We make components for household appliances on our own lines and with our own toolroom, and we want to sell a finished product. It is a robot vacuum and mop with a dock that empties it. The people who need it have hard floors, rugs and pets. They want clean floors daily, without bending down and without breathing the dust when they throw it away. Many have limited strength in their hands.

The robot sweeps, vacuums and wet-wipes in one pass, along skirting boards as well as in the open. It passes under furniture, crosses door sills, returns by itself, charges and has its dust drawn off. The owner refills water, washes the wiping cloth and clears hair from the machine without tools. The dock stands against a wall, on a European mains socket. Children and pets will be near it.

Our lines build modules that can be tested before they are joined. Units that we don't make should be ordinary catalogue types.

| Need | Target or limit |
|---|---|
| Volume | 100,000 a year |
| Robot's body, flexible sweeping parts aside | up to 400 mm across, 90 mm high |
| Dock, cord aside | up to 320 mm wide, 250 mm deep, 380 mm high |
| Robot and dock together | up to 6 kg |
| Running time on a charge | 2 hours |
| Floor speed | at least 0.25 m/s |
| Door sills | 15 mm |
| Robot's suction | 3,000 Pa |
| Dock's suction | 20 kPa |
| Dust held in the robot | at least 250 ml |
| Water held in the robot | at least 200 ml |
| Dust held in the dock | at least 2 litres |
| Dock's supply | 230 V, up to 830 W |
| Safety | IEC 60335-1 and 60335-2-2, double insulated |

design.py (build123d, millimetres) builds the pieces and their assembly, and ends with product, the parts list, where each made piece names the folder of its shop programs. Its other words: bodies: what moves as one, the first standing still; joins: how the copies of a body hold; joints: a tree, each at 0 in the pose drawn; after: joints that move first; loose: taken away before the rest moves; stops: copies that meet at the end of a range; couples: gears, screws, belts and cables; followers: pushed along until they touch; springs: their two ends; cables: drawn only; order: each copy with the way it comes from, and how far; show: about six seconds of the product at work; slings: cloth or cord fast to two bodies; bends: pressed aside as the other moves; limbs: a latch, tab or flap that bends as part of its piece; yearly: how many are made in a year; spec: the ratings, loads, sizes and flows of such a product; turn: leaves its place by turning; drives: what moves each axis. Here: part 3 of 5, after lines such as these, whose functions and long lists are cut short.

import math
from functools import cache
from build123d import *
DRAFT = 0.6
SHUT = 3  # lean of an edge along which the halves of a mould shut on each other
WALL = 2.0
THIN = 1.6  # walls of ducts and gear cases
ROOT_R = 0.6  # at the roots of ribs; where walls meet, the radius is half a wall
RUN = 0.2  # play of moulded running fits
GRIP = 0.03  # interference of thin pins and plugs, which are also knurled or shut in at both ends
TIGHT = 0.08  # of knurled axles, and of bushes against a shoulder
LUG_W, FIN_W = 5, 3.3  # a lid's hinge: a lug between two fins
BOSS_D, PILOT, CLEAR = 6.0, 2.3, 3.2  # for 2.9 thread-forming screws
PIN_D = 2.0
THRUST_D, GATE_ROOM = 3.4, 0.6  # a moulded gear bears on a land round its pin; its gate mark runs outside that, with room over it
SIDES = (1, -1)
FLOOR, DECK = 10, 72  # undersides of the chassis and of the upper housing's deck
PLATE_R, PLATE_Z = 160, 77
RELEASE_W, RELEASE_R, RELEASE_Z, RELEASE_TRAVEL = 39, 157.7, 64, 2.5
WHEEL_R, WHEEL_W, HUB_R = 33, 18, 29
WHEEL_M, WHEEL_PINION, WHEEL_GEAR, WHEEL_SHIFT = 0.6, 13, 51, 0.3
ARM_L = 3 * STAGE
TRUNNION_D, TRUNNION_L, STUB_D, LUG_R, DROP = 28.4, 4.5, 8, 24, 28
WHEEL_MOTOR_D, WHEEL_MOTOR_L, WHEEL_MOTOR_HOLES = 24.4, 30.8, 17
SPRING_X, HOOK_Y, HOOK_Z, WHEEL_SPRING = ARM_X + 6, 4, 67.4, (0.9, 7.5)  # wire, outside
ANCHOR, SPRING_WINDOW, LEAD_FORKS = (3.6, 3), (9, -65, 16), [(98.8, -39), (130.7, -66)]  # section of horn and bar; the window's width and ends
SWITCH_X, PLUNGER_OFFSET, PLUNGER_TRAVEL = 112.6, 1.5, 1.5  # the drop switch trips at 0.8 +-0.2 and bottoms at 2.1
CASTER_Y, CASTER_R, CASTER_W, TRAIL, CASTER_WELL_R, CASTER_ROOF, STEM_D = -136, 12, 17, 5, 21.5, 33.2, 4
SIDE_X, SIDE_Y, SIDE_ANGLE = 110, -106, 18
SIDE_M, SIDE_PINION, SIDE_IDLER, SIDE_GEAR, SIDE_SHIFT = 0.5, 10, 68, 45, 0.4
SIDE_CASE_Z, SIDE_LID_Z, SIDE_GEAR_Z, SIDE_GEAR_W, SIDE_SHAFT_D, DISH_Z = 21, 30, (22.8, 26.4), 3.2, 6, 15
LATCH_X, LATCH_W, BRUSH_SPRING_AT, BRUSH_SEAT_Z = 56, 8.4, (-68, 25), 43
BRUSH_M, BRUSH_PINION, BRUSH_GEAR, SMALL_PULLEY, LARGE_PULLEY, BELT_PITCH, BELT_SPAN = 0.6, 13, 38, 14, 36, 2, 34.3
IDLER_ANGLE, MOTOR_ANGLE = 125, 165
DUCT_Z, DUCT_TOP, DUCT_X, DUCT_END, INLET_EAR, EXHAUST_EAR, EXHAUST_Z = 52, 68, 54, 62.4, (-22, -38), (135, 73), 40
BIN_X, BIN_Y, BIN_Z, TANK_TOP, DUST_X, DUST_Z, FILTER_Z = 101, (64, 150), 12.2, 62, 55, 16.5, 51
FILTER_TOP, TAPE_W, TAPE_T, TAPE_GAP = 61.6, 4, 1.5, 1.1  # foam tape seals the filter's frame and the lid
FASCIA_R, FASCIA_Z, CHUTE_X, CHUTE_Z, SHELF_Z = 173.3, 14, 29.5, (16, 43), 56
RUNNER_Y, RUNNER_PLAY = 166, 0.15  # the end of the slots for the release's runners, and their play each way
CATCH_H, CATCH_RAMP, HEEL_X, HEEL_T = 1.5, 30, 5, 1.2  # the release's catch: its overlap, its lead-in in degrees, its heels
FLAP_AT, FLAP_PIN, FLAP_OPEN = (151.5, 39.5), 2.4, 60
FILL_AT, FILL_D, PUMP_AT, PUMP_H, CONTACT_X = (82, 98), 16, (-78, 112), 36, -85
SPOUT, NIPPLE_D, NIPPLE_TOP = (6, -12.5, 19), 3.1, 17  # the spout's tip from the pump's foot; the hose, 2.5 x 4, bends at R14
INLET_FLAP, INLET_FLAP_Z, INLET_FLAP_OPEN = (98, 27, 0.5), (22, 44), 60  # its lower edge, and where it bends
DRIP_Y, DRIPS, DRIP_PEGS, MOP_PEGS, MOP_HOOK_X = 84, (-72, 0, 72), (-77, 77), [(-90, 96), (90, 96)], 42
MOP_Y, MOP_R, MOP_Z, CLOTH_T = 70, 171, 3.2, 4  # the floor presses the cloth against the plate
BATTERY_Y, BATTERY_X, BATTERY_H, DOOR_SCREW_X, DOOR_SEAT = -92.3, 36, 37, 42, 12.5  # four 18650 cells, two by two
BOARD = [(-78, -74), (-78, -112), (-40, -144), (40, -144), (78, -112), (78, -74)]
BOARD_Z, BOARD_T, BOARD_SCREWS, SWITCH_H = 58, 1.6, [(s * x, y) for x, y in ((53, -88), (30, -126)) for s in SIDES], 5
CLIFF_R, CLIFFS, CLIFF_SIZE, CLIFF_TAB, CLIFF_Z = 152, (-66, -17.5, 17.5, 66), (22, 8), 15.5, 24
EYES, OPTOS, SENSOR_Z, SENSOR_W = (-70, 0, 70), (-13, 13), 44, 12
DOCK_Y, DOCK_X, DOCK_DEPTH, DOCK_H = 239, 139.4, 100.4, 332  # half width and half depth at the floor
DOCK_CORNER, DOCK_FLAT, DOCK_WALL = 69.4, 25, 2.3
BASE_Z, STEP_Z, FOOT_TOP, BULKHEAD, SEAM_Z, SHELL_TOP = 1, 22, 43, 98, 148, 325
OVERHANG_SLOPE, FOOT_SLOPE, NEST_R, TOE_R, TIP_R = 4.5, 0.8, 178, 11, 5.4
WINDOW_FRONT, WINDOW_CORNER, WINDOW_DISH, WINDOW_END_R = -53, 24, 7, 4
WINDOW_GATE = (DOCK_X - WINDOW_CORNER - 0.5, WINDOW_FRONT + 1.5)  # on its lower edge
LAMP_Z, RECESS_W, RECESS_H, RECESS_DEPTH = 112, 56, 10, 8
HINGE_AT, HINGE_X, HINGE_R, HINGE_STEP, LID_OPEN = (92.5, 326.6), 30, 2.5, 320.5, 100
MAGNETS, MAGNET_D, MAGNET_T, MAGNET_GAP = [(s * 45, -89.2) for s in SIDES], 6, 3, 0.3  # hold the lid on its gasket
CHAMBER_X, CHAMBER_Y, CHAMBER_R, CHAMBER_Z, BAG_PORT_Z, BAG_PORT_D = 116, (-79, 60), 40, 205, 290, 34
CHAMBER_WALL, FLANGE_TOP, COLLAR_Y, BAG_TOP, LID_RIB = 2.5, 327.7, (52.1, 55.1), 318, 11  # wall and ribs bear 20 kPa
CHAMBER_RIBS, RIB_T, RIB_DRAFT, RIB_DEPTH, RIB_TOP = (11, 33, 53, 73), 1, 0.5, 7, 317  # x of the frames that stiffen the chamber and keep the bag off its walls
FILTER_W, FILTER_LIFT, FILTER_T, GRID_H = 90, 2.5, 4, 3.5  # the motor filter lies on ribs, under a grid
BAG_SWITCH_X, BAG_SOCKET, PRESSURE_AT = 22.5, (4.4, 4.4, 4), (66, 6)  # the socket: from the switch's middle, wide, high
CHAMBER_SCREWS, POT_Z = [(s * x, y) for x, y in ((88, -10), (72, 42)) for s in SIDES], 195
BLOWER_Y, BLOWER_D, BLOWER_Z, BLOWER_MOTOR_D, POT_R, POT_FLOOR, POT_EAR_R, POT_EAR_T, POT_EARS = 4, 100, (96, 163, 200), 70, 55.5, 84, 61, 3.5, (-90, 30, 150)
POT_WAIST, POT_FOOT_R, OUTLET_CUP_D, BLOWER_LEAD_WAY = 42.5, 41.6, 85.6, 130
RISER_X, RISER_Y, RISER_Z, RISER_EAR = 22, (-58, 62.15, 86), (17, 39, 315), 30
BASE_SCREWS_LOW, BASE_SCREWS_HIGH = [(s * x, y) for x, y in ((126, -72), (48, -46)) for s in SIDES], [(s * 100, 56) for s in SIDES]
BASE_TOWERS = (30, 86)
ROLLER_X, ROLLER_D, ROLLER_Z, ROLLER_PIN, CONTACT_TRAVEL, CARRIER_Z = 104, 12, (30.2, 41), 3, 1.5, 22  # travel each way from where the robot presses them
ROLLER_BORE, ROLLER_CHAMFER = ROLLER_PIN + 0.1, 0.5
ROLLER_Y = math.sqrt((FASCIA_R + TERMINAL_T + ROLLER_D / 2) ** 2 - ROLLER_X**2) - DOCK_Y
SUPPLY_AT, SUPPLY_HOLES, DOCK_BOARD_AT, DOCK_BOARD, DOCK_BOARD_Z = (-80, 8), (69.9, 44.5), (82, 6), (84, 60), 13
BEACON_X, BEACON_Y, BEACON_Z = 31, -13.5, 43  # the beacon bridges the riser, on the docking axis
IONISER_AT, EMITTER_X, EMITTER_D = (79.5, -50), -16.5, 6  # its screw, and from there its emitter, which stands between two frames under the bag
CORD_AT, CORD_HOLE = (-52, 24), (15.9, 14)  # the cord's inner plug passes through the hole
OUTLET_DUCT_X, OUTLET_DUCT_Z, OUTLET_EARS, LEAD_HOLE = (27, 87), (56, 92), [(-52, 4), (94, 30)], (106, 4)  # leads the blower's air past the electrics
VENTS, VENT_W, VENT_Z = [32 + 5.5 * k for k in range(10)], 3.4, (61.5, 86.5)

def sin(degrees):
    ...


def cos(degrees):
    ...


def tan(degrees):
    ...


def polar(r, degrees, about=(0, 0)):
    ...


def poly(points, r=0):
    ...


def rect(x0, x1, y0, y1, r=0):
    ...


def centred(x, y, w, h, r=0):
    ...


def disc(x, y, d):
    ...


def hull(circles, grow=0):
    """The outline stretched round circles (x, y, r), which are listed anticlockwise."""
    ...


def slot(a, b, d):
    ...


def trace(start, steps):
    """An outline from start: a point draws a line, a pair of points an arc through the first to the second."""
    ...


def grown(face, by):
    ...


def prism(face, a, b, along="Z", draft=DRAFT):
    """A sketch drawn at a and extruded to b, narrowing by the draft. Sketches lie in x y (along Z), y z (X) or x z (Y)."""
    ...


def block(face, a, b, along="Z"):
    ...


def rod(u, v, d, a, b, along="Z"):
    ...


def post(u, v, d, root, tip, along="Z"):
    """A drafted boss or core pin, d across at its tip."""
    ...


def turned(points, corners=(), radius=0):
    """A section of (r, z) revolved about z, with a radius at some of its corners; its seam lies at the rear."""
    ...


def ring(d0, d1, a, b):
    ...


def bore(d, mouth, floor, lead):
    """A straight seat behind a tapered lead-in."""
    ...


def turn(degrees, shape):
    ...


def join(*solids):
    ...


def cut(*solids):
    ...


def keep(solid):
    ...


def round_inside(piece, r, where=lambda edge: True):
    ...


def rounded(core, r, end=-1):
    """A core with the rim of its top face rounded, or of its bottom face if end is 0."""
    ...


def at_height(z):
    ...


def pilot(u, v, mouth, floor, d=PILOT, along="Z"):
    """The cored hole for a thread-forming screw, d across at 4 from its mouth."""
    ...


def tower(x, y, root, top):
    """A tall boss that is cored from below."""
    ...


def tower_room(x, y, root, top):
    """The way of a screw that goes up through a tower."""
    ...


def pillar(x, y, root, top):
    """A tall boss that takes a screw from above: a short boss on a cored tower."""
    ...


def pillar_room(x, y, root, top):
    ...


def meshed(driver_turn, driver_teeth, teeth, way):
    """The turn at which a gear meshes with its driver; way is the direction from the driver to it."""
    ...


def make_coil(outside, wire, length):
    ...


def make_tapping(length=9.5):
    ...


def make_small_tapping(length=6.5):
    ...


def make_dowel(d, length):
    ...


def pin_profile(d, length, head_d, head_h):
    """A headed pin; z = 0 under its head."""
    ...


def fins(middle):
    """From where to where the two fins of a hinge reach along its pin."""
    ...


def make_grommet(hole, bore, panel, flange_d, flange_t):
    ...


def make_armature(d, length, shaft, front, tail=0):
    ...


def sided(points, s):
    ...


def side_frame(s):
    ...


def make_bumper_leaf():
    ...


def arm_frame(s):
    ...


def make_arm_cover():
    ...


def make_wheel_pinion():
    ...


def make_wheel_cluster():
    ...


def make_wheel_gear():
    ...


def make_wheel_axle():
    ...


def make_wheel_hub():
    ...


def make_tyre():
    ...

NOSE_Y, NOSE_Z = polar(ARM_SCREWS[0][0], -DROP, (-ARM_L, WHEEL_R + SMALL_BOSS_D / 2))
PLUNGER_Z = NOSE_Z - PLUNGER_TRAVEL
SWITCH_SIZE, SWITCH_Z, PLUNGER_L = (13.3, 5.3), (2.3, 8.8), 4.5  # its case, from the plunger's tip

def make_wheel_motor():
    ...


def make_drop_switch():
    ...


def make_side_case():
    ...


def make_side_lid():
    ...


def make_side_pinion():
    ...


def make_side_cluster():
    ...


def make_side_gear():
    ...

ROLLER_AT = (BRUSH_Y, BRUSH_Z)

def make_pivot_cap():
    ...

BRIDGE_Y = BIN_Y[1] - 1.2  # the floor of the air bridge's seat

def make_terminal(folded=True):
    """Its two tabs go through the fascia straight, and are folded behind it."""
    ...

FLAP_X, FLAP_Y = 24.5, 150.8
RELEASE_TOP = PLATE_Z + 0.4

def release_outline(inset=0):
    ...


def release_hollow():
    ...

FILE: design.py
def make_release():
    half, top, tip = RELEASE_W / 2, RELEASE_TOP, BIN_Y[1] - 0.4
    with BuildPart() as release:
        join(prism(release_outline(), RELEASE_Z, top, draft=0.8))
        cut(turned([(FASCIA_R, 74), (FASCIA_R, top + 1), (168.4, top + 1)]))  # follows the rim's chamfer
        # an ear on each side, with a runner that slides between the air bridge and the end of the fascia's slot
        ends = BRIDGE_Y + 3 + RUNNER_PLAY, RUNNER_Y - RUNNER_PLAY
        join([block(rect(s * (half - THIN), s * (half + WALL), *ends), RELEASE_Z, RELEASE_Z + WALL) for s in SIDES])
        join([prism(rect(s * half, s * (half + WALL), *ends), RELEASE_Z, SHELF_Z + RELEASE_TRAVEL) for s in SIDES])
        join(block(rect(-8, 8, tip, 159), RELEASE_Z, RELEASE_Z + WALL))
        ramp = lambda y: (y, DECK + CATCH_H - (154 - y) * tan(CATCH_RAMP))
        barb = poly([(151.3, RELEASE_Z + 1), (154.6, RELEASE_Z + 1), (154.5, DECK + CATCH_H), ramp(154), ramp(151.4)])
        join(block(barb, -8, 8, "X") & prism(rect(-7.8, 7.8, 140, 160), RELEASE_Z, 80))
        cut(release_hollow())
        round_inside(release, THIN / 2, lambda edge: edge.center().Z > RELEASE_Z + WALL + 1)
        round_inside(release, THIN / 2, lambda edge: at_height(RELEASE_Z + WALL)(edge) and abs(edge.center().X) < 1)
        join(post(0, 165, 4, top - 1, RELEASE_Z + 4))
        # two heels begin the catch's ramp, and bear its load on the bin's back
        heel = poly([(tip, RELEASE_Z + WALL), (152, RELEASE_Z + WALL), ramp(152), ramp(tip + 0.1)])
        join([block(heel, -8, 8, "X") & prism(centred(s * HEEL_X, tip, HEEL_T, 8), RELEASE_Z + WALL, top) for s in SIDES])
    return release.part


def mop_outline(inset=0):
    face = (disc(0, 0, 2 * (MOP_R - inset)) & rect(-180, 180, MOP_Y + inset, 180)).faces()[0]
    return face.fillet_2d(5 - inset, [v for v in face.vertices() if v.Y < MOP_Y + 4])


MOP_HOOK_Y, MOP_HOOK_W, MOP_RIM_Z = BIN_Y[1] + 1.6, 10.4, 13


def mop_notch():
    """The rim is low where it passes under the chassis."""
    return prism(rect(-148, 148, 60, 80), FLOOR - 1, MOP_RIM_Z + 1, draft=-SHUT)


def mop_window(s):
    return rect(s * MOP_HOOK_X - MOP_HOOK_W / 2, s * MOP_HOOK_X + MOP_HOOK_W / 2, MOP_HOOK_Y - 2.2, MOP_HOOK_Y + 0.1)


def make_mop_plate():
    top = MOP_Z + THIN
    with BuildPart() as mop:
        join(prism(mop_outline(), MOP_RIM_Z, MOP_Z))
        cut(rounded(prism(mop_outline(1.5), MOP_RIM_Z, top), THIN / 2, 0), mop_notch())
        join([[post(*p, 9, top, FLOOR), post(*p, 5.95, FLOOR, 13.5)] for p in MOP_PEGS], [prism(centred(x, 130, 1.3, 36), top, FLOOR) for x in (-30, 30)])
        round_inside(mop, ROOT_R, at_height(top))
        join(ring(2 * MOP_R - 2.8, 2 * MOP_R - 0.2, 12, FASCIA_Z - 0.05) & block(rect(-15, 15, 160, 180), 12, 15))  # bears on the fascia, so that the front edge can't sag
        y = MOP_HOOK_Y  # two hooks, whose ramps let go to a pull of 9 N each
        hook = poly([(y + 0.1, top), (y + 1.1, top), (y + 0.9, 14.6), (y + 0.2, 14.6), (y - 0.6, BIN_Z + 0.9), (y - 0.6, BIN_Z + 0.55), (y, BIN_Z - 0.05)])
        for s in SIDES:
            join(block(hook, 0, s * 60, "X") & prism(centred(s * MOP_HOOK_X, y, MOP_HOOK_W, 10), top, 20, draft=SHUT))
            cut(block(mop_window(s), MOP_Z, top))
        cut([rod(x, DRIP_Y, 5, MOP_Z, top) for x in DRIPS], [[post(*p, 5.5, MOP_Z, FLOOR - 1.6), post(*p, 3, MOP_Z, 12)] for p in MOP_PEGS])
    return mop.part


def make_mop_cloth():
    with BuildPart() as cloth:
        extrude(mop_outline(0.5), amount=CLOTH_T)
    return cloth.part


# ================================================================ robot: electrics
def make_main_board():
    with BuildPart() as board:
        with BuildSketch():
            Polygon(*BOARD, align=None)
            with Locations(*BOARD_SCREWS):
                Circle(CLEAR / 2, mode=Mode.SUBTRACT)
        extrude(amount=BOARD_T)
    return board.part


def make_battery():
    with BuildPart() as pack:  # sleeved cells along x, with the protection board at one end
        join([rod(y * 9.1, BATTERY_H / 2 + z * 9.2, 18.6, -34, 31, "X") for y in SIDES for z in SIDES])
        join(block(centred(0, BATTERY_H / 2, 20, 20), -34, 31, "X"), block(centred(0, BATTERY_H / 2, 34, 34, 8), 31, 35, "X"))
    return pack.part


def make_cliff_sensor():
    with BuildPart() as sensor:
        join(block(centred(0, 0, *CLIFF_SIZE, 2), 14, CLIFF_Z + WALL), block(slot((8, 0), (CLIFF_TAB, 0), 7), CLIFF_Z, CLIFF_Z + WALL))
        cut(rod(CLIFF_TAB, 0, CLEAR, CLIFF_Z, 30), [rod(s * 5, 0, 5, 14, 14.6) for s in SIDES])
    return sensor.part


def make_wall_sensor(slotted):
    """A module that slides into a notch of the wall behind the bumper; the deck shuts it in."""
    with BuildPart() as sensor:
        layers = ((SENSOR_W + 6, -160.2, -156), (SENSOR_W, -163.3, -160), (SENSOR_W + 4, -164.6, -163.2))
        join([block(rect(-w / 2, w / 2, a, b), SENSOR_Z, DECK - 0.1) for w, a, b in layers])
        cut(block(rect(-4.2, 4.2, -166, -157.6), 52, 67) if slotted else [rod(0, z, 5, -166, -163.5, "Y") for z in (50, 58)])
    return sensor.part


def make_infrared_module(w):
    """Infrared receivers or emitters in a small case that looks along +y, with a screw tab at the origin."""
    with BuildPart() as module:
        join(block(rect(-w / 2, w / 2, 4, 11, 1.5), 0, 14), block(slot((0, 0), (0, 6), 7), 0, WALL))
        cut(rod(0, 0, CLEAR, 0, WALL), [rod(x * w / 4, 8, 3, 10.4, 12, "Y") for x in SIDES])
    return module.part


def make_magnet():
    return make_dowel(MAGNET_D, MAGNET_T)


def make_speaker():
    with BuildPart() as speaker:
        join(turned([(0, 1), (12.5, 0.3), (12.5, 0), (14, 0), (14, 2.2), (8, 3), (8, 5), (0, 5)]))
    return speaker.part


def make_contact_block(pins):
    with BuildPart() as contacts:  # its mating face lies on y = 0
        join(block(rect(-9, 9, -6, -2.6) if pins else rect(-9, 9, 0, 6), 0, 5))
        if pins:
            join([rod(x, 2.5, 1.5, -3, 0, "Y") for x in (-6, -2, 2, 6)])
    return contacts.part


# ================================================================ dock
def plan(z, inset=0):
    """The dock's outline at height z: flat ends, round corners, and a bowed front and back."""
    inset += (z - BASE_Z) * tan(DRAFT)
    cx, r = DOCK_X - DOCK_CORNER, DOCK_CORNER - inset
    drop = DOCK_DEPTH - DOCK_FLAT
    bow = (cx**2 + drop**2 - DOCK_CORNER**2) / (2 * (drop - DOCK_CORNER))
    a = math.degrees(math.acos(cx / (bow - DOCK_CORNER)))
    at = lambda sx, sy, degrees: (sx * (cx + r * cos(degrees)), sy * (DOCK_FLAT + r * sin(degrees)))
    half = lambda s: [(at(s, s, a / 2), at(s, s, a)), ((0, s * (DOCK_DEPTH - inset)), at(-s, s, a)), (at(-s, s, a / 2), at(-s, s, 0)), at(-s, -s, 0)]
    return trace(at(1, 1, 0), half(1) + half(-1))


def feet(z, toe, inset=0):
    """The outline of the two feet, which nest the robot and end in rounds of radius toe."""
    cx = DOCK_X - toe
    cy = math.sqrt((NEST_R + toe) ** 2 - cx**2)
    inset += (z - BASE_Z) * tan(DRAFT)
    a, r = math.degrees(math.atan2(cy, cx)), toe - inset
    at = lambda s, degrees: (s * (cx + r * cos(degrees)), cy - DOCK_Y + r * sin(degrees))
    middle = (a - 180) / 2
    steps = [at(1, 0), (at(1, middle), at(1, a - 180)), ((0, NEST_R + inset - DOCK_Y), at(-1, a - 180)), (at(-1, middle), at(-1, 0)), (inset - DOCK_X, 0)]
    return trace((DOCK_X - inset, 0), steps)


def overhang_z(y):
    return BULKHEAD + (-DOCK_FLAT - y) * tan(OVERHANG_SLOPE)


def foot_z(y):
    return FOOT_TOP - (-DOCK_FLAT - y) * tan(FOOT_SLOPE)


def front_zone(low, high, y=-DOCK_FLAT):
    """All that lies ahead of y, between two heights that are functions of y."""
    return block(poly([(y, low(y)), (y, high(y)), (-170, high(-170)), (-170, low(-170))]), -190, 190, "X")


def dock_front_cores():
    nozzle = prism(rect(-RISER_X, RISER_X, RISER_Z[0] + WALL, RISER_Z[1] - WALL, 1), RISER_Y[0] + 1, -170, "Y", -DRAFT)
    return [front_zone(foot_z, overhang_z), nozzle, rod(0, LAMP_Z, 3.05, -170, -93, "Y")]


def dock_rear_cores():
    """The blower's vents on the left, those that cool the electrics on the right, and the cord's hole."""
    vents = [block(slot((s * x, VENT_Z[0]), (s * x, VENT_Z[1]), VENT_W), 80, 150, "Y") for x in VENTS for s in SIDES]
    return vents + [block(disc(*CORD_AT, CORD_HOLE[0]) & centred(*CORD_AT, 20, CORD_HOLE[1]), 85, 150, "Y")]


def window_corners(proud=0):
    """The fillets of the side walls at the window's two ends."""
    r, corners = WINDOW_END_R, []
    for z, way in ((FOOT_TOP, 1), (BULKHEAD, -1)):
        x = DOCK_X - (z - BASE_Z) * tan(DRAFT)
        web = rect(-DOCK_FLAT - r + 0.6, 1 - DOCK_FLAT, z - way, z + way * (r - 0.6)) - disc(-DOCK_FLAT - r, z + way * r, 2 * r)
        corners += [block(web, s * (x - DOCK_WALL + 0.2), s * (x - 0.2 + proud), "X") for s in SIDES]
    return corners


def carrier_notch(s):
    return prism(slot((s * ROLLER_X, ROLLER_Y - 20), (s * ROLLER_X, ROLLER_Y + 2 * CONTACT_TRAVEL + 1.5), 16.4), BASE_Z - 1, FOOT_TOP + 1)


def make_dock_housing():
    wall = DOCK_WALL
    under_deck, under_foot = lambda y: overhang_z(y) + wall, lambda y: foot_z(y) - wall
    ground, in_tray = lambda y: 0, lambda edge: BULKHEAD + 1 < edge.center().Z < SEAM_Z - 1
    with BuildPart() as housing:
        join(prism(plan(BASE_Z), BASE_Z, SEAM_Z) - front_zone(ground, overhang_z))
        foot = prism(feet(BASE_Z, TOE_R, -0.3), BASE_Z, FOOT_TOP, draft=-0.8) + prism(feet(BASE_Z, TIP_R, -0.4), STEP_Z, FOOT_TOP, draft=-1.2)
        join(foot & prism(rect(-DOCK_X, DOCK_X, -170, 10), BASE_Z, FOOT_TOP) & front_zone(ground, foot_z))
        # hollow from below up to the bulkhead, and from above down to it
        cut(rounded(prism(plan(BASE_Z, wall), BASE_Z, BULKHEAD), wall / 2) - front_zone(ground, lambda y: SEAM_Z))
        cut(rounded(prism(feet(BASE_Z, TOE_R, wall - 0.5), BASE_Z, FOOT_TOP) & front_zone(ground, under_foot, 10), wall / 2) & front_zone(ground, foot_z))
        cut(prism(plan(SEAM_Z, 1.9), SEAM_Z, BULKHEAD + wall) - front_zone(ground, under_deck))
        round_inside(housing, wall / 2, in_tray)
        cut(block(plan(SEAM_Z, -2) - plan(SEAM_Z, 0.5), SEAM_Z - 0.5, SEAM_Z))  # the seam's shadow line
        cut([prism(hull([(s * 134, -114.2, 3.1), (s * 129.8, -113.6, 1.4)]), STEP_Z, FOOT_TOP - 3.4, draft=1) for s in SIDES])  # cores the toes' tips
        join(window_corners())
        # ribs that locate the shell, towers for the bag chamber, bosses for the base
        tabs = [centred(s * 133, y, 7, 1.8) for s in SIDES for y in (-15, 15)] + [centred(x, s * 92, 1.8, 9) for s in SIDES for x in (-40, 40)]
        tabs = [prism(grown(tab, -0.35), SEAM_Z + 4, BULKHEAD + 1, draft=-DRAFT) - front_zone(ground, lambda y: overhang_z(y) + 1) for tab in tabs]
        join([tab & block(plan(SEAM_Z, 1), BULKHEAD, SEAM_Z - 0.6) for tab in tabs])
        join([tower(*p, BULKHEAD + 1, POT_Z) for p in CHAMBER_SCREWS], [post(*p, BOSS_D, BULKHEAD, BASE_TOWERS[1]) for p in BASE_SCREWS_HIGH])
        round_inside(housing, ROOT_R, in_tray)
        join([tab & block(plan(SEAM_Z + 4, WALL + 0.15), SEAM_Z - 1, SEAM_Z + 4) for tab in tabs])
        join([post(x, y, BOSS_D, foot_z(y) - 1, BASE_TOWERS[0]) for x, y in BASE_SCREWS_LOW])
        join([[post(*p, BOSS_D, BULKHEAD, OUTLET_DUCT_Z[1]), post(*p, BOSS_D, BULKHEAD + 1, BULKHEAD + 5)] for p in OUTLET_EARS])
        cut([pilot(*p, OUTLET_DUCT_Z[1], BULKHEAD + 3.2) for p in OUTLET_EARS])
        join([prism(centred(s * ROLLER_X, ROLLER_Y + CRADLE_Y, 5, 1.4), FOOT_TOP - 2, CONTACT_SPRING_Z + 3.3) for s in SIDES])  # keep the contact springs in their cradles
        cut([tower_room(*p, BULKHEAD, POT_Z) for p in CHAMBER_SCREWS], [pilot(*p, BASE_TOWERS[1], BULKHEAD) for p in BASE_SCREWS_HIGH])
        cut([pilot(*p, BASE_TOWERS[0], FOOT_TOP - 3) for p in BASE_SCREWS_LOW], [carrier_notch(s) for s in SIDES])
        cut(rod(0, BLOWER_Y, 90, BULKHEAD - 1, BULKHEAD + 6), block(rect(-26, 26, RISER_Y[1] - 6, RISER_Y[2] + 2, 2), BULKHEAD - 1, BULKHEAD + 4))
        cut(post(*WINDOW_GATE, 3, foot_z(WINDOW_GATE[1]) + 0.3, foot_z(WINDOW_GATE[1]) - GATE_ROOM))  # clears the window's gate mark
        cut(rod(*LEAD_HOLE, 14, BULKHEAD - 1, BULKHEAD + 4), dock_front_cores()[1:], dock_rear_cores())  # a way for the leads, nozzle, lamp, vents and cord
    return housing.part


def window_outline(inset):
    x, r = DOCK_X - (FOOT_TOP - BASE_Z) * tan(DRAFT), WINDOW_CORNER
    centre = (x - r, WINDOW_FRONT + r)
    dish = (centre[0] ** 2 + (r - WINDOW_DISH) ** 2 - r * r) / (2 * WINDOW_DISH)
    lean = math.degrees(math.asin(centre[0] / (dish + r)))
    at = lambda s, degrees: (s * (centre[0] + (r - inset) * cos(degrees)), centre[1] + (r - inset) * sin(degrees))
    middle = (0, centre[1] - (dish + r) * cos(lean) + dish + inset)
    end = -90 - lean
    return trace((x - inset, 0), [at(1, 0), (at(1, end / 2), at(1, end)), (middle, at(-1, end)), (at(-1, end / 2), at(-1, 0)), (inset - x, 0)])


def make_dock_window():
    x = DOCK_X - (FOOT_TOP - BASE_Z) * tan(DRAFT) - DOCK_WALL
    with BuildPart() as window:
        join(prism(window_outline(0), FOOT_TOP - 1, 104) - prism(window_outline(3), FOOT_TOP - 1, 104, draft=-DRAFT))
        keep(front_zone(lambda y: foot_z(y) + 0.15, overhang_z) & prism(rect(-150, 150, -70, -DOCK_FLAT), FOOT_TOP - 2, 110, draft=0.52))
        # tongues that lap inside the housing's side walls
        tongue = [(x - 2.3, -DOCK_FLAT - 5), (x + 1.2, -DOCK_FLAT - 5), (x + 1.2, -DOCK_FLAT - 0.1), (x - 0.02, -DOCK_FLAT - 0.1), (x - 0.02, -DOCK_FLAT + 7), (x - 2.3, -DOCK_FLAT + 7)]
        join([prism(poly(sided(tongue, s)), FOOT_TOP + 0.15, 78) for s in SIDES])
        cut(window_corners(1))
    return window.part


def chamber_outline(grow=0):
    return rect(-CHAMBER_X - grow, CHAMBER_X + grow, CHAMBER_Y[0] - grow, CHAMBER_Y[1] + grow, CHAMBER_R + grow)


def hinge_holes(d, inner):
    return [rod(*HINGE_AT, d, s * inner, s * 180, "X") for s in SIDES]


def make_dock_shell():
    deck, front = SHELL_TOP - WALL, -DOCK_DEPTH + (SHELL_TOP - BASE_Z) * tan(DRAFT)
    recess = lambda grow, y: block(rect(-RECESS_W / 2 - grow, RECESS_W / 2 + grow, SHELL_TOP - RECESS_H - grow, SHELL_TOP + 20, 5 + grow), -110, y, "Y")
    scoop = lambda grow: recess(grow, -80) & prism(rect(-RECESS_W / 2 - grow, RECESS_W / 2 + grow, -112, front + RECESS_DEPTH + grow, 3 + grow), SHELL_TOP + 1, 300, draft=1)
    step = lambda grow: prism(rect(-78 - grow, 78 + grow, HINGE_AT[0] - 5 - grow, 115), SHELL_TOP + 1, HINGE_STEP - grow)
    lug = trace((HINGE_AT[0] - HINGE_R - 1, HINGE_STEP - 1), [polar(HINGE_R, 172, HINGE_AT), (polar(HINGE_R, 90, HINGE_AT), polar(HINGE_R, 2, HINGE_AT)), (HINGE_AT[0] + HINGE_R + 0.1, HINGE_STEP - 1)])
    with BuildPart() as shell:
        join(prism(plan(SEAM_Z), SEAM_Z, SHELL_TOP))
        cut(prism(plan(SEAM_Z, WALL), SEAM_Z, deck))
        round_inside(shell, WALL / 2)
        join([pocket & prism(plan(SEAM_Z, WALL / 2), SEAM_Z, SHELL_TOP) for pocket in (scoop(WALL), step(WALL))])
        cut(scoop(0), step(0))
        round_inside(shell, ROOT_R)
        cut(block(chamber_outline(0.2), deck - 1, SHELL_TOP), prism(chamber_outline(1.4), SHELL_TOP, SHELL_TOP - 1.2, draft=45))  # the chamfer clears the root of the chamber's flange
        join([block(lug, s * (HINGE_X - 3), s * (HINGE_X + 3), "X") & prism(centred(s * HINGE_X, 90, LUG_W + 0.15, 20), HINGE_STEP - 1, DOCK_H) for s in SIDES])
        # two ribs press the riser on to its gasket
        for x in (-15, 15):
            y = RISER_Y[2] - (RISER_X - x) * tan(DRAFT)
            join(prism(rect(x - 0.8, x + 0.8, y, 96), HINGE_STEP - 1, 298) - block(poly([(y - 1, 310), (y + 4, 298), (y - 1, 298)]), x - 2, x + 2, "X"))
        join([post(*p, MAGNET_D + 2.6, deck + 1, SHELL_TOP - MAGNET_T - 1.6) for p in MAGNETS])
        cut(hinge_holes(PIN_D + 0.15, HINGE_X - 3), [rod(*p, MAGNET_D + 0.1, SHELL_TOP - MAGNET_T, SHELL_TOP) for p in MAGNETS])
    return shell.part


LID_Z = (SHELL_TOP + 0.4, DOCK_H - 2.2)  # its skirt's edge and its ceiling


def hinge_notch():
    return prism(rect(-77, 77, HINGE_AT[0] - 8, 110), *LID_Z, draft=SHUT)


def make_dock_lid():
    low, under = LID_Z
    y = HINGE_AT[0]
    fin = trace((y - 22, under + 1), [(y - 22, under), (y - 5.5, low), polar(2.7, 245, HINGE_AT), (polar(2.7, 300, HINGE_AT), polar(2.7, 0, HINGE_AT)), (y + 2.8, under + 1)])
    with BuildPart() as lid:
        join(prism(plan(low), low, DOCK_H))
        fillet(lid.edges().group_by(Axis.Z)[-1], 1.2)
        cut(rounded(prism(plan(low, WALL), low, under), WALL / 2), hinge_notch())
        join([block(fin, *span, "X") for s in SIDES for span in fins(s * HINGE_X)])
        # ribs that reach into the bag chamber, bear its vacuum and prop its rim
        room = prism(chamber_outline(-CHAMBER_WALL - 0.3), under + 1, under - LID_RIB - 1, draft=1.2)
        join([prism(centred(x, -10, 1.4, 160), under, under - LID_RIB) & room for x in range(-88, 89, 22)])
        join([post(*p, MAGNET_D + 2.4, under, SHELL_TOP + MAGNET_GAP) for p in MAGNETS])
        cut(hinge_holes(PIN_D - GRIP, HINGE_X - 7), [[rod(*p, MAGNET_D + 0.1, SHELL_TOP, SHELL_TOP + MAGNET_GAP + MAGNET_T), rod(*p, MAGNET_D - 1, SHELL_TOP, under)] for p in MAGNETS])
    return lid.part


def make_lid_gasket():
    with BuildPart() as gasket:
        extrude(chamber_outline(1.5) - chamber_outline(-1.5), amount=3)
    return gasket.part


BAG_SWITCH_Z = BAG_PORT_Z - 40 + PLUNGER_TRAVEL  # where its plunger would stand without the bag's collar on it


def bag_socket(play=0):
    x, wide, high = BAG_SOCKET
    return centred(BAG_SWITCH_X + x, BAG_SWITCH_Z - sum(SWITCH_Z) / 2, wide + 2 * play, high + 2 * play)


def chamber_rear_cores():
    return [rod(0, BAG_PORT_Z, BAG_PORT_D, CHAMBER_Y[1] - 4, 110, "Y"), block(bag_socket(0.05), CHAMBER_Y[1] - 4, 110, "Y")]


def pot_ears():
    return [polar(POT_EAR_R, a, (0, BLOWER_Y)) for a in POT_EARS]


def make_bag_chamber():
    floor, back, face = CHAMBER_Z + CHAMBER_WALL, CHAMBER_Y[1] - CHAMBER_WALL, COLLAR_Y[0] - 0.05
    bosses = CHAMBER_SCREWS + pot_ears() + [IONISER_AT]
    with BuildPart() as chamber:
        join(prism(chamber_outline(), SHELL_TOP, CHAMBER_Z), block(chamber_outline(4.5), SHELL_TOP, FLANGE_TOP))
        cut(prism(chamber_outline(-CHAMBER_WALL), FLANGE_TOP, floor))
        round_inside(chamber, CHAMBER_WALL / 2)
        # rails for the bag's collar
        for s in SIDES:
            web, lip = (prism(rect(s * x, s * 36.6, face - 1.3, y), SHELL_TOP - 10, floor, draft=-DRAFT) for x, y in ((35.4, back), (32, face)))
            way = block(rect(-40, 40, face, back), floor, SHELL_TOP)  # upright, so that the collar squeezes its gasket evenly
            join(web & block(chamber_outline(-1.6), 0, 400), lip - way)
        # frames run down the front, across the floor and up the back; under the filter they are low, and the air spreads between them
        inner, bed = chamber_outline(-CHAMBER_WALL), floor + FILTER_LIFT + FILTER_T + GRID_H
        bag_room = prism(grown(inner, -RIB_DEPTH + 1), RIB_TOP, bed)
        filter_room = prism(centred(0, 0, FILTER_W, FILTER_W), floor + FILTER_LIFT, RIB_TOP, draft=-DRAFT)
        grate = prism(centred(0, BLOWER_Y, 44, 40), floor, bed, draft=-DRAFT)
        collar_room = prism(rect(-38, 38, 20, 70), BAG_PORT_Z - 40, RIB_TOP + 1, draft=-DRAFT)  # the two middle frames are the collar's stops
        collar_room += [prism(rect(s * 28, s * 37, face - 4.2, 70), floor, RIB_TOP, draft=-DRAFT) for s in SIDES]
        frames = [prism(centred(s * x, -10, RIB_T, 150), RIB_TOP, floor, draft=-RIB_DRAFT) for x in CHAMBER_RIBS for s in SIDES]
        frames += [prism(rect(s * (CHAMBER_RIBS[-1] + 8), s * CHAMBER_X, y - RIB_T / 2, y + RIB_T / 2), RIB_TOP, floor, draft=-RIB_DRAFT) for y in (-32, -10, 12) for s in SIDES]
        inside = prism(chamber_outline(-1), FLANGE_TOP, floor)
        join([(frame & inside) - bag_room - filter_room - collar_room - grate for frame in frames])
        join([prism(centred(s * (FILTER_W + RIB_T) / 2, y, RIB_T, 14), bed, floor, draft=-DRAFT) for s in SIDES for y in (-25, 25)])
        join([prism(centred(BAG_SWITCH_X + x, back - 3, RIB_T, 5), BAG_SWITCH_Z - SWITCH_Z[1], floor, draft=-DRAFT) for x in (-4, 4)])  # carry the bag switch
        round_inside(chamber, ROOT_R, lambda edge: not at_height(floor + FILTER_LIFT)(edge) and not at_height(bed)(edge))
        # underneath: the blower's seat and collar, and the bosses
        join(Pos(0, BLOWER_Y) * ring(48, 72, CHAMBER_Z - 0.8, CHAMBER_Z))
        join(Pos(0, BLOWER_Y) * turned([(POT_R - 2, CHAMBER_Z), (POT_R - 0.8, CHAMBER_Z), (POT_R - 0.95, POT_Z), (POT_R - 1.85, POT_Z)]))
        join([post(*p, BOSS_D, CHAMBER_Z, POT_Z) for p in bosses])
        round_inside(chamber, ROOT_R, at_height(CHAMBER_Z))
        cut([pilot(*p, POT_Z, CHAMBER_Z) for p in bosses], chamber_rear_cores(), rod(*PRESSURE_AT, 3.1, CHAMBER_Z, floor))
        cut(Pos(*IONISER_AT) * rod(EMITTER_X, 0, EMITTER_D + 0.1, CHAMBER_Z, floor))
        cut([block(slot((x, BLOWER_Y - h), (x, BLOWER_Y + h), 4.5), CHAMBER_Z, floor) for x, h in ((-14, 9), (-7, 16), (0, 18), (7, 16), (14, 9))])
    return chamber.part


def make_motor_filter():
    with BuildPart() as pad:
        extrude(centred(0, 0, FILTER_W, FILTER_W, 6), amount=FILTER_T)
    return pad.part


def make_filter_grid():
    half = FILTER_W / 2 - 0.2
    with BuildPart() as grid:  # its bars keep the bag off the filter, and the air runs in between them
        join([block(centred(0, y, 2 * half, 4), GRID_H - 1.2, GRID_H) for y in (2 - half, 0, half - 2)])
        join([prism(centred(x, 0, 1.6, 2 * half), GRID_H, 0) for x in range(-44, 45, 11)])
    return grid.part


def make_bag_switch():
    y, low, high = COLLAR_Y[1] - 1.6, BAG_SWITCH_Z - SWITCH_Z[1], BAG_SWITCH_Z - SWITCH_Z[0]
    with BuildPart() as switch:  # as the collar presses it; its socket is sealed into the chamber's back
        join(block(centred(BAG_SWITCH_X, y, *SWITCH_SIZE), low, high), rod(BAG_SWITCH_X - PLUNGER_OFFSET, y, 1.6, high, BAG_SWITCH_Z - PLUNGER_TRAVEL))
        join(block(bag_socket(), y, CHAMBER_Y[1] - 0.5, "Y"))
    return switch.part


def make_pressure_sensor():
    with BuildPart() as sensor:  # its port is sealed into the chamber's floor
        join(block(centred(0, 0, 10, 14, 1), -5, 0), rod(0, 0, 3, 0, CHAMBER_WALL))
    return sensor.part


def make_dust_bag():
    back, low, clear = COLLAR_Y[0] - 3.2, CHAMBER_Z + CHAMBER_WALL + FILTER_LIFT + FILTER_T + GRID_H, CHAMBER_WALL + RIB_DEPTH + 0.2
    with BuildPart() as bag:
        join(block(rect(clear - CHAMBER_X, CHAMBER_X - clear, CHAMBER_Y[0] + clear, back, 32), low, BAG_TOP))
        fillet(bag.edges().group_by(Axis.Z)[0] + bag.edges().group_by(Axis.Z)[-1], 7)
        offset(amount=-0.6, mode=Mode.SUBTRACT)
        join(rod(0, BAG_PORT_Z, BAG_PORT_D + 6, back - 0.3, COLLAR_Y[1], "Y"), block(rect(-34, 34, BAG_PORT_Z - 40, BAG_TOP, 3), *COLLAR_Y, "Y"))
        cut(rod(0, BAG_PORT_Z, BAG_PORT_D, back - 3, COLLAR_Y[1], "Y"))
    return bag.part


# These stand about the blower's axis.
def make_blower_pot():
    r, waist, step = POT_R, POT_WAIST, BLOWER_Z[1] - 7
    with BuildPart() as pot:
        outside = [(0, POT_FLOOR), (POT_FOOT_R, POT_FLOOR), (waist, step), (r - 0.5, step), (r, POT_Z)]
        inside = [(r - WALL, POT_Z), (r - 0.5 - WALL, step + WALL), (waist - WALL, step + WALL), (POT_FOOT_R - WALL, POT_FLOOR + WALL), (0, POT_FLOOR + WALL)]
        join(turned(outside + inside), [block(slot(polar(POT_EAR_R, a), polar(r + 3.5, a), 10), POT_Z - POT_EAR_T, POT_Z) for a in POT_EARS])
        cut([rod(*polar(POT_EAR_R, a), CLEAR, POT_Z - POT_EAR_T, POT_Z) for a in POT_EARS], [rod(*polar(26, 45 * k), 15, POT_FLOOR, POT_FLOOR + WALL) for k in range(8)])
        cut(rod(0, 0, 17, POT_FLOOR, POT_FLOOR + WALL))  # passes the blower's plug
    return pot.part


def make_upper_mount():
    with BuildPart() as mount:
        join(ring(50, 70, BLOWER_Z[2] - 0.4, CHAMBER_Z + 0.6))
    return mount.part


def make_lower_mount():
    r, z = BLOWER_D / 2, BLOWER_Z[1]
    with BuildPart() as mount:
        join(turned([(41.5, z - 5), (r + 3, z - 5), (r + 3.1, z + 9), (r, z + 9), (r, z), (41.5, z)]))
    return mount.part


def make_exhaust_filter():
    with BuildPart() as foam:
        extrude(disc(0, 0, 79) - disc(0, 0, 9), amount=10)
    return foam.part


def make_blower():
    low, step, top = BLOWER_Z
    r, m = BLOWER_D / 2, BLOWER_MOTOR_D / 2
    with BuildPart() as blower:
        join(turned([(0, low), (14, low), (m, low + 14), (m, step), (r, step), (r, top - 6), (r - 6, top), (0, top)]))
        cut(turned([(0, step + 4), (r - 1, step + 4), (r - 1, top - 6.4), (r - 6.4, top - 1), (19, top - 1), (19, top), (0, top)]))
        cut(rod(0, 0, 8.06, low + 3, step + 5), rod(0, 0, 40, low + 16, step - 6), [rod(*polar(27, 90 * k + 45), 11, low, step + 5) for k in range(4)])
    return blower.part


def outlet_core():
    """The outlet duct's way to the vents, and all behind its end."""
    (x0, x1), (z0, z1) = OUTLET_DUCT_X, OUTLET_DUCT_Z
    way = prism(rect(x0 + WALL, x1 - WALL, z0 + THIN, z1 - THIN, 2), DOCK_DEPTH, BLOWER_Y - 22, "Y", 0.5)
    way = way.fillet(WALL / 2, way.faces().sort_by(Axis.Y)[0].edges())
    return way + (block(rect(x0 - 3, x1 + 3, z0 - 3, z1 + 3), 70, 130, "Y") - prism(plan(BASE_Z, DOCK_WALL + 0.05), BASE_Z, BULKHEAD))


def lead_notch():
    """The blower's leads fill it."""
    return Pos(0, BLOWER_Y) * turn(BLOWER_LEAD_WAY, prism(centred(POT_WAIST + 1, 0, 8, 4.9), POT_FLOOR - 2.5, OUTLET_DUCT_Z[1], draft=-SHUT))


def make_outlet_duct():
    (x0, x1), (z0, z1) = OUTLET_DUCT_X, OUTLET_DUCT_Z
    with BuildPart() as duct:  # a cup on the pot's foot, and a spout to the vents
        join(prism(disc(0, BLOWER_Y, OUTLET_CUP_D + 2 * WALL), z1, z0), prism(rect(x0, x1, BLOWER_Y - 24.4, DOCK_DEPTH, 3), z1, z0))
        join([block(slot(p, (p[0] * 0.83, p[1]), 8), z1 - WALL, z1) for p in OUTLET_EARS])
        cut(rounded(prism(disc(0, BLOWER_Y, OUTLET_CUP_D), z1, z0 + WALL), WALL / 2, 0), outlet_core(), lead_notch(), [rod(*p, CLEAR, z1 - WALL, z1) for p in OUTLET_EARS])
    return duct.part


def make_outlet_seal():
    with BuildPart() as tape:  # in the cup's mouth, from one side of the notch round to the other
        extrude(disc(0, 0, OUTLET_CUP_D - 0.08) - disc(0, 0, OUTLET_CUP_D - 2 * TAPE_T) - turn(BLOWER_LEAD_WAY, centred(POT_WAIST, 0, 10, 5.4)), amount=TAPE_W)
    return tape.part


def riser_outline(inset=0, mouth=0):
    (front, inner, outer), (low, high, top) = RISER_Y, RISER_Z
    r, centre = 16, (inner - 16, high + 16)
    arc = lambda radius, a, b: (polar(radius, (a + b) / 2, centre), polar(radius, b, centre))
    wide = r + high - low
    steps = [(centre[0] + outer - inner - high + low, low + inset), (polar(wide - inset, -45, (outer - wide, centre[1])), (outer - inset, centre[1])), (outer - inset, top - inset), (inner + inset, top - inset)]
    return trace((front - mouth, low + inset), steps + [(inner + inset, centre[1]), arc(r + inset, 0, -90), (front - mouth, high - inset)])


def riser_port():
    return rod(0, BAG_PORT_Z, BAG_PORT_D, 20, RISER_Y[1] + 4, "Y")


def riser_mouth():
    """All that lies ahead of the riser's leaning end."""
    return prism(rect(-90, RISER_Y[0], 0, 56), RISER_X, -RISER_X - WALL, "X", -SHUT)


def riser_ear(s, y):
    ear = prism(centred(y, RISER_Z[0] + 2, 12, 2.4), s * (RISER_X + 1), s * (RISER_EAR + 4), "X")
    return ear - block(slot((s * RISER_EAR, y), (s * (RISER_EAR + 8), y), CLEAR), 0, 30)


def make_riser():
    with BuildPart() as riser:
        join(prism(riser_outline(), RISER_X, -RISER_X - WALL, "X"), riser_ear(-1, 20))
        cut(prism(riser_outline(WALL, 3), RISER_X, -RISER_X, "X"))
        round_inside(riser, WALL / 2, lambda edge: edge.center().X > -RISER_X - 1)
        cut(riser_port(), riser_mouth())
    return riser.part


def make_riser_cover():
    with BuildPart() as cover:
        join(block(riser_outline(), RISER_X, RISER_X + WALL, "X"), riser_ear(1, 20))
        lip = (riser_outline(WALL + 0.1, -10) - riser_outline(WALL + 1.4, 0)).faces()[0]
        join(block(lip.fillet_2d(WALL / 2, lip.vertices().group_by(Axis.Y)[-1]), RISER_X - 1.2, RISER_X, "X"))
    return cover.part


def make_port_gasket(t):
    with BuildPart() as gasket:
        extrude(disc(0, 0, BAG_PORT_D + 10) - disc(0, 0, BAG_PORT_D), amount=t)
    return gasket.part

def make_riser_gasket():
    return make_port_gasket(4)


def make_collar_gasket():
    return make_port_gasket(3)


# y, outside beyond the riser's bore, wall: a spigot in the riser, a neck in the housing, and a lip that the robot bends with 2 N
NOZZLE_ROWS = [(RISER_Y[0] + 7, 0.3, 2), (RISER_Y[0], 0.3, 2), (RISER_Y[0] - 0.5, 0.1, 1.8), (-63, 0.1, 1.8), (-65.8, 4.3, 1.8), (-70, 5.8, 1.2)]
NOZZLE_LIP_R = FASCIA_R - 0.5


def nozzle_form(outside):
    low, high = RISER_Z[0] + WALL, RISER_Z[1] - WALL
    section = lambda y, grow: Plane.XZ.offset(-y) * rect(-RISER_X - grow, RISER_X + grow, low - grow, high + grow, max(1 + grow, 0.5))
    return Solid.make_loft([section(y, grow if outside else grow - wall).outer_wire() for y, grow, wall in NOZZLE_ROWS], ruled=True)


def make_nozzle_seal():
    with BuildPart() as seal:
        join(nozzle_form(outside=True))
        cut(nozzle_form(outside=False), rod(0, -DOCK_Y, 2 * NOZZLE_LIP_R, 0, 60))
    return seal.part


def supply_screws():
    return [(SUPPLY_AT[0] + i * SUPPLY_HOLES[0] / 2, SUPPLY_AT[1] + k * SUPPLY_HOLES[1] / 2) for i in SIDES for k in SIDES]


DOCK_BOARD_HOLES = [(i * (DOCK_BOARD[0] / 2 - 4.5), k * (DOCK_BOARD[1] / 2 - 4.5)) for i in SIDES for k in SIDES]
CARRIER_BLOCK, CARRIER_W, CONTACT_SPRING_L, CONTACT_SPRING_Z = (13, 29), 18, 14, 31  # from the roller's axis
SPRING_PEG, CRADLE_Y = (4.6, 7), 39  # the spring sits on the carrier's peg, and its other end in a cradle


def make_dock_base():
    top = BASE_Z + WALL
    bosses = [(*p, DOCK_BOARD_Z) for p in supply_screws() + [(DOCK_BOARD_AT[0] + x, DOCK_BOARD_AT[1] + y) for x, y in DOCK_BOARD_HOLES]]
    bosses += [(s * RISER_EAR, 20, RISER_Z[0] + 0.85) for s in SIDES]
    towers = [(*p, BASE_Z, BASE_TOWERS[0]) for p in BASE_SCREWS_LOW] + [(*p, BASE_Z, BASE_TOWERS[1]) for p in BASE_SCREWS_HIGH]
    outline = lambda inset: ((plan(BASE_Z, inset) & rect(-150, 150, -10, 110)) + feet(BASE_Z, TOE_R, inset)).faces()[0]
    with BuildPart() as base:
        join(prism(outline(DOCK_WALL + 0.2), BASE_Z, top + 4))
        cut(prism(outline(DOCK_WALL + 1.9), top + 4, top))
        join([post(x, y, BOSS_D, top, z) for x, y, z in bosses], [tower(*t) for t in towers], [pillar(s * BEACON_X, BEACON_Y, BASE_Z, BEACON_Z) for s in SIDES])
        for s in SIDES:  # each contact's guide, with two ribs to ride on, and the wall that fills its notch
            x, y0, y1 = s * ROLLER_X, ROLLER_Y + CARRIER_BLOCK[0] - CONTACT_TRAVEL, ROLLER_Y + CARRIER_BLOCK[1] + CONTACT_SPRING_L
            box = prism(rect(x - CARRIER_W / 2 - 2.4, x + CARRIER_W / 2 + 2.4, y0 - 2.4, y1 + 2.4), top, 36)
            way = rect(x - CARRIER_W / 2 - 0.2, x + CARRIER_W / 2 + 0.2, y0, y1, 1)
            join(box - prism(way, CONTACT_SPRING_Z, top) - prism(way, CONTACT_SPRING_Z, 37, draft=-DRAFT))
            cut(prism(centred(x, y0, 12.6, 8), CARRIER_Z - 0.2, 37, draft=-DRAFT))
            join([prism(rect(x + k * 5 - 0.7, x + k * 5 + 0.7, y0 - 1, y0 + 21), CARRIER_Z, top, draft=-DRAFT) for k in SIDES])
            join([prism(centred(x + k * 6.5, y0 + 17 + 2 * CONTACT_TRAVEL, 6, 2), CARRIER_Z + 6, top, draft=-DRAFT) for k in SIDES])
            join(prism(centred(x, ROLLER_Y + CRADLE_Y, CARRIER_W + 2, 1.4), CONTACT_SPRING_Z + 3, top, draft=-DRAFT) - prism(centred(x, ROLLER_Y + CRADLE_Y, 6.3, 5), CONTACT_SPRING_Z - 3.1, 37, draft=-1))
            filler = Pos(0, -DOCK_Y) * turned([(NEST_R + 0.1, BASE_Z), (NEST_R + 2.9, BASE_Z), (NEST_R + 2.6, CARRIER_Z - 0.3), (NEST_R + 0.35, CARRIER_Z - 0.3)])
            join(filler & prism(centred(x, ROLLER_Y, 15.8, 30), BASE_Z, CARRIER_Z))
            cut(prism(centred(x + s * 0.3, ROLLER_Y + 3.4, 2.6, 5), 15, CARRIER_Z, draft=-1))  # the roller's lead
        cut([pilot(x, y, z, BASE_Z + 1.4) for x, y, z in bosses], [tower_room(*t) for t in towers], [pillar_room(s * BEACON_X, BEACON_Y, BASE_Z, BEACON_Z) for s in SIDES])
        in_guide = lambda edge: edge.geom_type == GeomType.LINE and 16 < edge.length < 40
        round_inside(base, ROOT_R, lambda edge: edge.is_closed or in_guide(edge) if at_height(top)(edge) else in_guide(edge) and edge.center().Y > y0 + 1)
    return base.part


def make_contact_carrier():
    front, rear = CARRIER_BLOCK
    floor, top = CARRIER_Z + 2.4, FOOT_TOP - DOCK_WALL - 0.95
    with BuildPart() as carrier:  # about the roller's axis
        join(prism(hull([(0, 0, 4.2), (0, front + 2, 5.8)]), CARRIER_Z, floor, draft=1.5), post(0, 0, 7.4, floor, ROLLER_Z[0] - RUN))
        join(prism(rect(-CARRIER_W / 2, CARRIER_W / 2, front, rear, 1), CARRIER_Z, top) - rounded(prism(rect(2 - CARRIER_W / 2, CARRIER_W / 2 - 2, front + 2, rear - 2, 1.5), top, floor), 1, 0))
        shroud = turned([(6.5, CARRIER_Z), (8.6, CARRIER_Z), (8.3, FOOT_TOP - 0.5), (6.8, FOOT_TOP - 0.5)])
        join(shroud & prism(poly([(0, 0), polar(14, 48), polar(14, 132)]), CARRIER_Z, FOOT_TOP, draft=1))
        join(prism(disc(0, CONTACT_SPRING_Z, SPRING_PEG[0]), rear - 1, rear + SPRING_PEG[1], "Y", 4), prism(rect(-3, 3, rear - 1, rear + 0.1), CONTACT_SPRING_Z, CARRIER_Z, draft=1))
        cut(bore(ROLLER_PIN - TIGHT, ROLLER_Z[0] - RUN, CARRIER_Z, 1.2))
    return carrier.part


def make_contact_roller():
    with BuildPart() as roller:
        Cylinder(ROLLER_D / 2, ROLLER_Z[1] - ROLLER_Z[0], align=(Align.CENTER, Align.CENTER, Align.MIN))
        chamfer(roller.edges().filter_by(GeomType.CIRCLE), ROLLER_CHAMFER)
        Hole(ROLLER_BORE / 2)
    return roller.part


ROLLER_PIN_L = ROLLER_Z[1] + 0.15 - CARRIER_Z - 0.4
ROLLER_PIN_PROFILE = pin_profile(ROLLER_PIN, ROLLER_PIN_L, 5.6, 1)


def make_roller_pin():
    with BuildPart() as pin:
        join(turned(ROLLER_PIN_PROFILE))
    return pin.part


def make_dock_board():
    with BuildPart() as board:
        with BuildSketch():
            Rectangle(*DOCK_BOARD)
            with Locations(*DOCK_BOARD_HOLES):
                Circle(CLEAR / 2, mode=Mode.SUBTRACT)
        extrude(amount=BOARD_T)
    return board.part


def make_power_supply():
    with BuildPart() as supply:
        join(block(centred(0, 0, 76.2, 50.8), 0, BOARD_T), block(centred(2, 0, 24, 22, 2), BOARD_T, 22), rod(-19, 8, 16, BOARD_T, 25), [rod(23, y, 10, BOARD_T, 18) for y in (-9, 9)])
        join([block(centred(s * 33, 0, 8, 12), BOARD_T, 11) for s in SIDES])
        cut([rod(x - SUPPLY_AT[0], y - SUPPLY_AT[1], CLEAR, 0, BOARD_T) for x, y in supply_screws()])
    return supply.part


def make_beacon():
    with BuildPart() as beacon:  # two emitters either side of a vane look along -y, from a bar with a hole at each end
        join(block(slot((-BEACON_X, 0), (BEACON_X, 0), 8), 0, WALL), block(rect(-10, 10, -11, -2, 1.5), 0, 12))
        cut([[rod(s * BEACON_X, 0, CLEAR, 0, WALL), rod(s * 5, 8, 3, -12, -10.4, "Y")] for s in SIDES])
    return beacon.part


def make_ioniser():
    tab, mouth = POT_Z - CHAMBER_Z, CHAMBER_WALL + 3
    with BuildPart() as ioniser:  # it hangs under the bag chamber's floor; its emitter lies back in a tube, out of a finger's reach
        join(block(rect(-28, -5, -7.5, 7.5, 1.5), -15, 0), block(slot((0, 0), (-8, 0), 8), tab - WALL, tab), rod(EMITTER_X, 0, EMITTER_D, 0, mouth))
        cut(rod(0, 0, CLEAR, tab - WALL, tab), rod(EMITTER_X, 0, EMITTER_D - 2, CHAMBER_WALL, mouth))
    return ioniser.part


def make_lamp():
    with BuildPart() as lamp:
        join(turned([(0, 0), (1.9, 0), (1.9, 1), (1.5, 1), (1.5, 3.7), (1, 4.8), (0, 5.2)]), [block(centred(s * 1.27, 0, 0.5, 0.5), -4, 0) for s in SIDES])
    return lamp.part


def make_cord_bushing():
    r, across = CORD_HOLE[0] / 2, CORD_HOLE[1]
    with BuildPart() as bushing:  # its cone snaps behind the wall
        join(turned([(0, 0), (r - 0.15, 0), (r - 0.15, -2.5), (r + 0.5, -2.5), (r - 0.9, -9), (0, -9)]) & block(centred(0, 0, 20, across - 0.2), -9, 0))
        join(block(disc(0, 0, 2 * r + 3) & centred(0, 0, 20, across + 2.4), 0, 6))
        cut(rod(0, 0, 6, -9, 6))
    return bushing.part


def make_mains_plug():
    with BuildPart() as plug:  # CEE 7/17, lying along x
        join(rod(0, 18.5, 37, 0, 18, "X"), prism(centred(0, 18.5, 30, 18, 6), 0, -30, "X", 8), [rod(s * 9.5, 18.5, 4.8, 18, 37, "X") for s in SIDES])
    return plug.part


def make_rubber_foot():
    with BuildPart() as foot:
        join(turned([(0, 0), (5, 0), (4.2, -BASE_Z), (0, -BASE_Z)]))
    return foot.part


def make_flap_spring():
    with BuildPart() as spring:  # a torsion spring about the flap's pin: one leg on the flap, one under the chute's roof
        y, z = FLAP_AT
        join(block(disc(y, z, 3.3) - disc(y, z, 2.6), FLAP_X + 0.8, CHUTE_X - 1, "X"), rod(FLAP_X + 1, y + 1.4, 0.35, z - 8, z))
        root, tip = Vector(CHUTE_X - 1.2, y - 0.4, z + 1.4), Vector(CHUTE_X - 1.2, y + 7, CHUTE_Z[1] - 0.25)
        join(Solid.make_cylinder(0.175, (tip - root).length, Plane(root, z_dir=tip - root)))
    return spring.part


# ================================================================ places
def below(x, y, z):
    """For a screw whose head lies underneath."""
    return Pos(x, y, z) * Rot(180, 0, 0)


def facing(origin, way):
    """A piece's z laid along the robot's x or y."""
    return Plane(origin, x_dir=(0, 1, 0) if way[0] else (1, 0, 0), z_dir=way).location


def between(a, b):
    return Plane(a, z_dir=Vector(b) - Vector(a)).location


def wheel_spring_ends(s):
    """Its eyes reach on round horn and bar: 68.4 inside the hooks, 17.5 N, which is 7 N at the wheel."""
    return (s * SPRING_X, ANCHOR[0] / 2 - ARM_L, WHEEL_R + LUG_R), (s * SPRING_X, HOOK_Y - 0.1, HOOK_Z)


def contact_spring_ends(s):
    y = DOCK_Y + ROLLER_Y + CARRIER_BLOCK[1]
    return (s * ROLLER_X, y, CONTACT_SPRING_Z), (s * ROLLER_X, y + CONTACT_SPRING_L, CONTACT_SPRING_Z)


BRUSH_SPRING_ENDS = (*BRUSH_SPRING_AT, BRUSH_SEAT_Z), (*BRUSH_SPRING_AT, DECK)
RELEASE_SPRING_ENDS = (0, 165, SHELF_Z), (0, 165, PLATE_Z - 1.5)
# wire, outside, active coils, free length, fitted length, ends
COILS = {
    "wheel": (*WHEEL_SPRING, 33, 43, math.dist(*wheel_spring_ends(1)), "hooks"),
    "brush": (0.5, 7, 10, 34, math.dist(*BRUSH_SPRING_ENDS), "closed"),
    "release": (0.5, 5.6, 11, 25, math.dist(*RELEASE_SPRING_ENDS), "closed"),
    "contact": (0.5, 6, 8, 18, CONTACT_SPRING_L, "closed"),
}


def make_spring(name):
    wire, outside, _, _, fitted, _ = COILS[name]
    return make_coil(outside, wire, fitted)


DOCK = Pos(0, DOCK_Y, 0)
BLOWER = DOCK * Pos(0, BLOWER_Y, 0)
CASTER = Pos(0, CASTER_Y, 0)
ROLLER = facing((0, *ROLLER_AT), (1, 0, 0))
ARMS, SIDE_UNITS = [arm_frame(s) for s in SIDES], [side_frame(s) for s in SIDES]
SIDE_BRUSHES = [Pos(s * SIDE_X, SIDE_Y) * Rot(0, 0, -90 - s * SIDE_ANGLE) for s in SIDES]
CONTACTS = [DOCK * Pos(s * ROLLER_X, ROLLER_Y) for s in SIDES]
SIDE_MOTOR_Z, BIN_MIDDLE = SIDE_LID_Z + WALL, (DUCT_TOP + TANK_TOP) / 2
CORD_WAY = (-sin(6.2), cos(6.2), 0)  # square to the dock's bowed back
PORT_Y = CHAMBER_Y[1] - CHAMBER_WALL - (FLANGE_TOP - BAG_PORT_Z) * tan(DRAFT)
DROP_SWITCHES = [Pos(s * SWITCH_X, NOSE_Y, PLUNGER_Z) * Rot(0, 0, 90 - 90 * s) for s in SIDES]
PLUG_AT = (-10, DOCK_Y + DOCK_DEPTH + 34, 0)
SPOUT_Y, SPOUT_Z = PUMP_AT[1] + SPOUT[1], BIN_Z + SPOUT[2]
HOSE = [(SPOUT_Y + 1.5, SPOUT_Z), *[polar(SPOUT_Z - NIPPLE_TOP, a, (DRIP_Y + SPOUT_Z - NIPPLE_TOP, NIPPLE_TOP)) for a in (90, 120, 150, 180)], (DRIP_Y, NIPPLE_TOP - 1.5)]  # y and z
INLET_WALL_Y = lambda z: BIN_Y[0] + 2.3 + (DUCT_TOP - z) * tan(DRAFT)
INLET_FLAP_AT = Pos(0, INLET_WALL_Y(INLET_FLAP_Z[0]) + INLET_FLAP[2], INLET_FLAP_Z[0]) * Rot(90 + DRAFT, 0, 0)

# Each gear is turned so that its teeth fall into its neighbour's gaps.
WHEEL_TURNS = [0]
for _ in range(3):
    WHEEL_TURNS.append(meshed(WHEEL_TURNS[-1], WHEEL_PINION, WHEEL_GEAR, 0))
SIDE_GEAR_TURNS = [-90 - s * SIDE_ANGLE - (90 - 90 * s) for s in SIDES]
SIDE_IDLER_TURNS = [meshed(t, SIDE_GEAR, SIDE_PINION, 180) for t in SIDE_GEAR_TURNS]
SIDE_PINION_TURNS = [meshed(t, SIDE_IDLER, SIDE_PINION, 180) for t in SIDE_IDLER_TURNS]
BRUSH_IDLER_TURN = meshed(0, BRUSH_GEAR, BRUSH_PINION, IDLER_ANGLE)

if __name__ == "__main__":
    screw, short_screw, small_screw, small_long_screw = make_tapping(), make_tapping(6.5), make_small_tapping(), make_small_tapping(9.5)
    leaf, eye, opto, cliff, receiver = make_bumper_leaf(), make_wall_sensor(False), make_wall_sensor(True), make_cliff_sensor(), make_infrared_module(10)
    arm_cover, wheel_motor, wheel_pinion, wheel_cluster, wheel_gear = make_arm_cover(), make_wheel_motor(), make_wheel_pinion(), make_wheel_cluster(), make_wheel_gear()
    wheel_rotor, axle, hub, tyre = make_armature(WHEEL_MOTOR_D, WHEEL_MOTOR_L, PIN_D, 6.4, 5), make_wheel_axle(), make_wheel_hub(), make_tyre()
    wheel_spring, drop_switch, pivot_cap, grommet, terminal = make_spring("wheel"), make_drop_switch(), make_pivot_cap(), make_grommet(5.6, 3, 2, 8.4, 2.5), make_terminal()
    side_case, side_lid, side_pinion, side_cluster, side_gear = make_side_case(), make_side_lid(), make_side_pinion(), make_side_cluster(), make_side_gear()
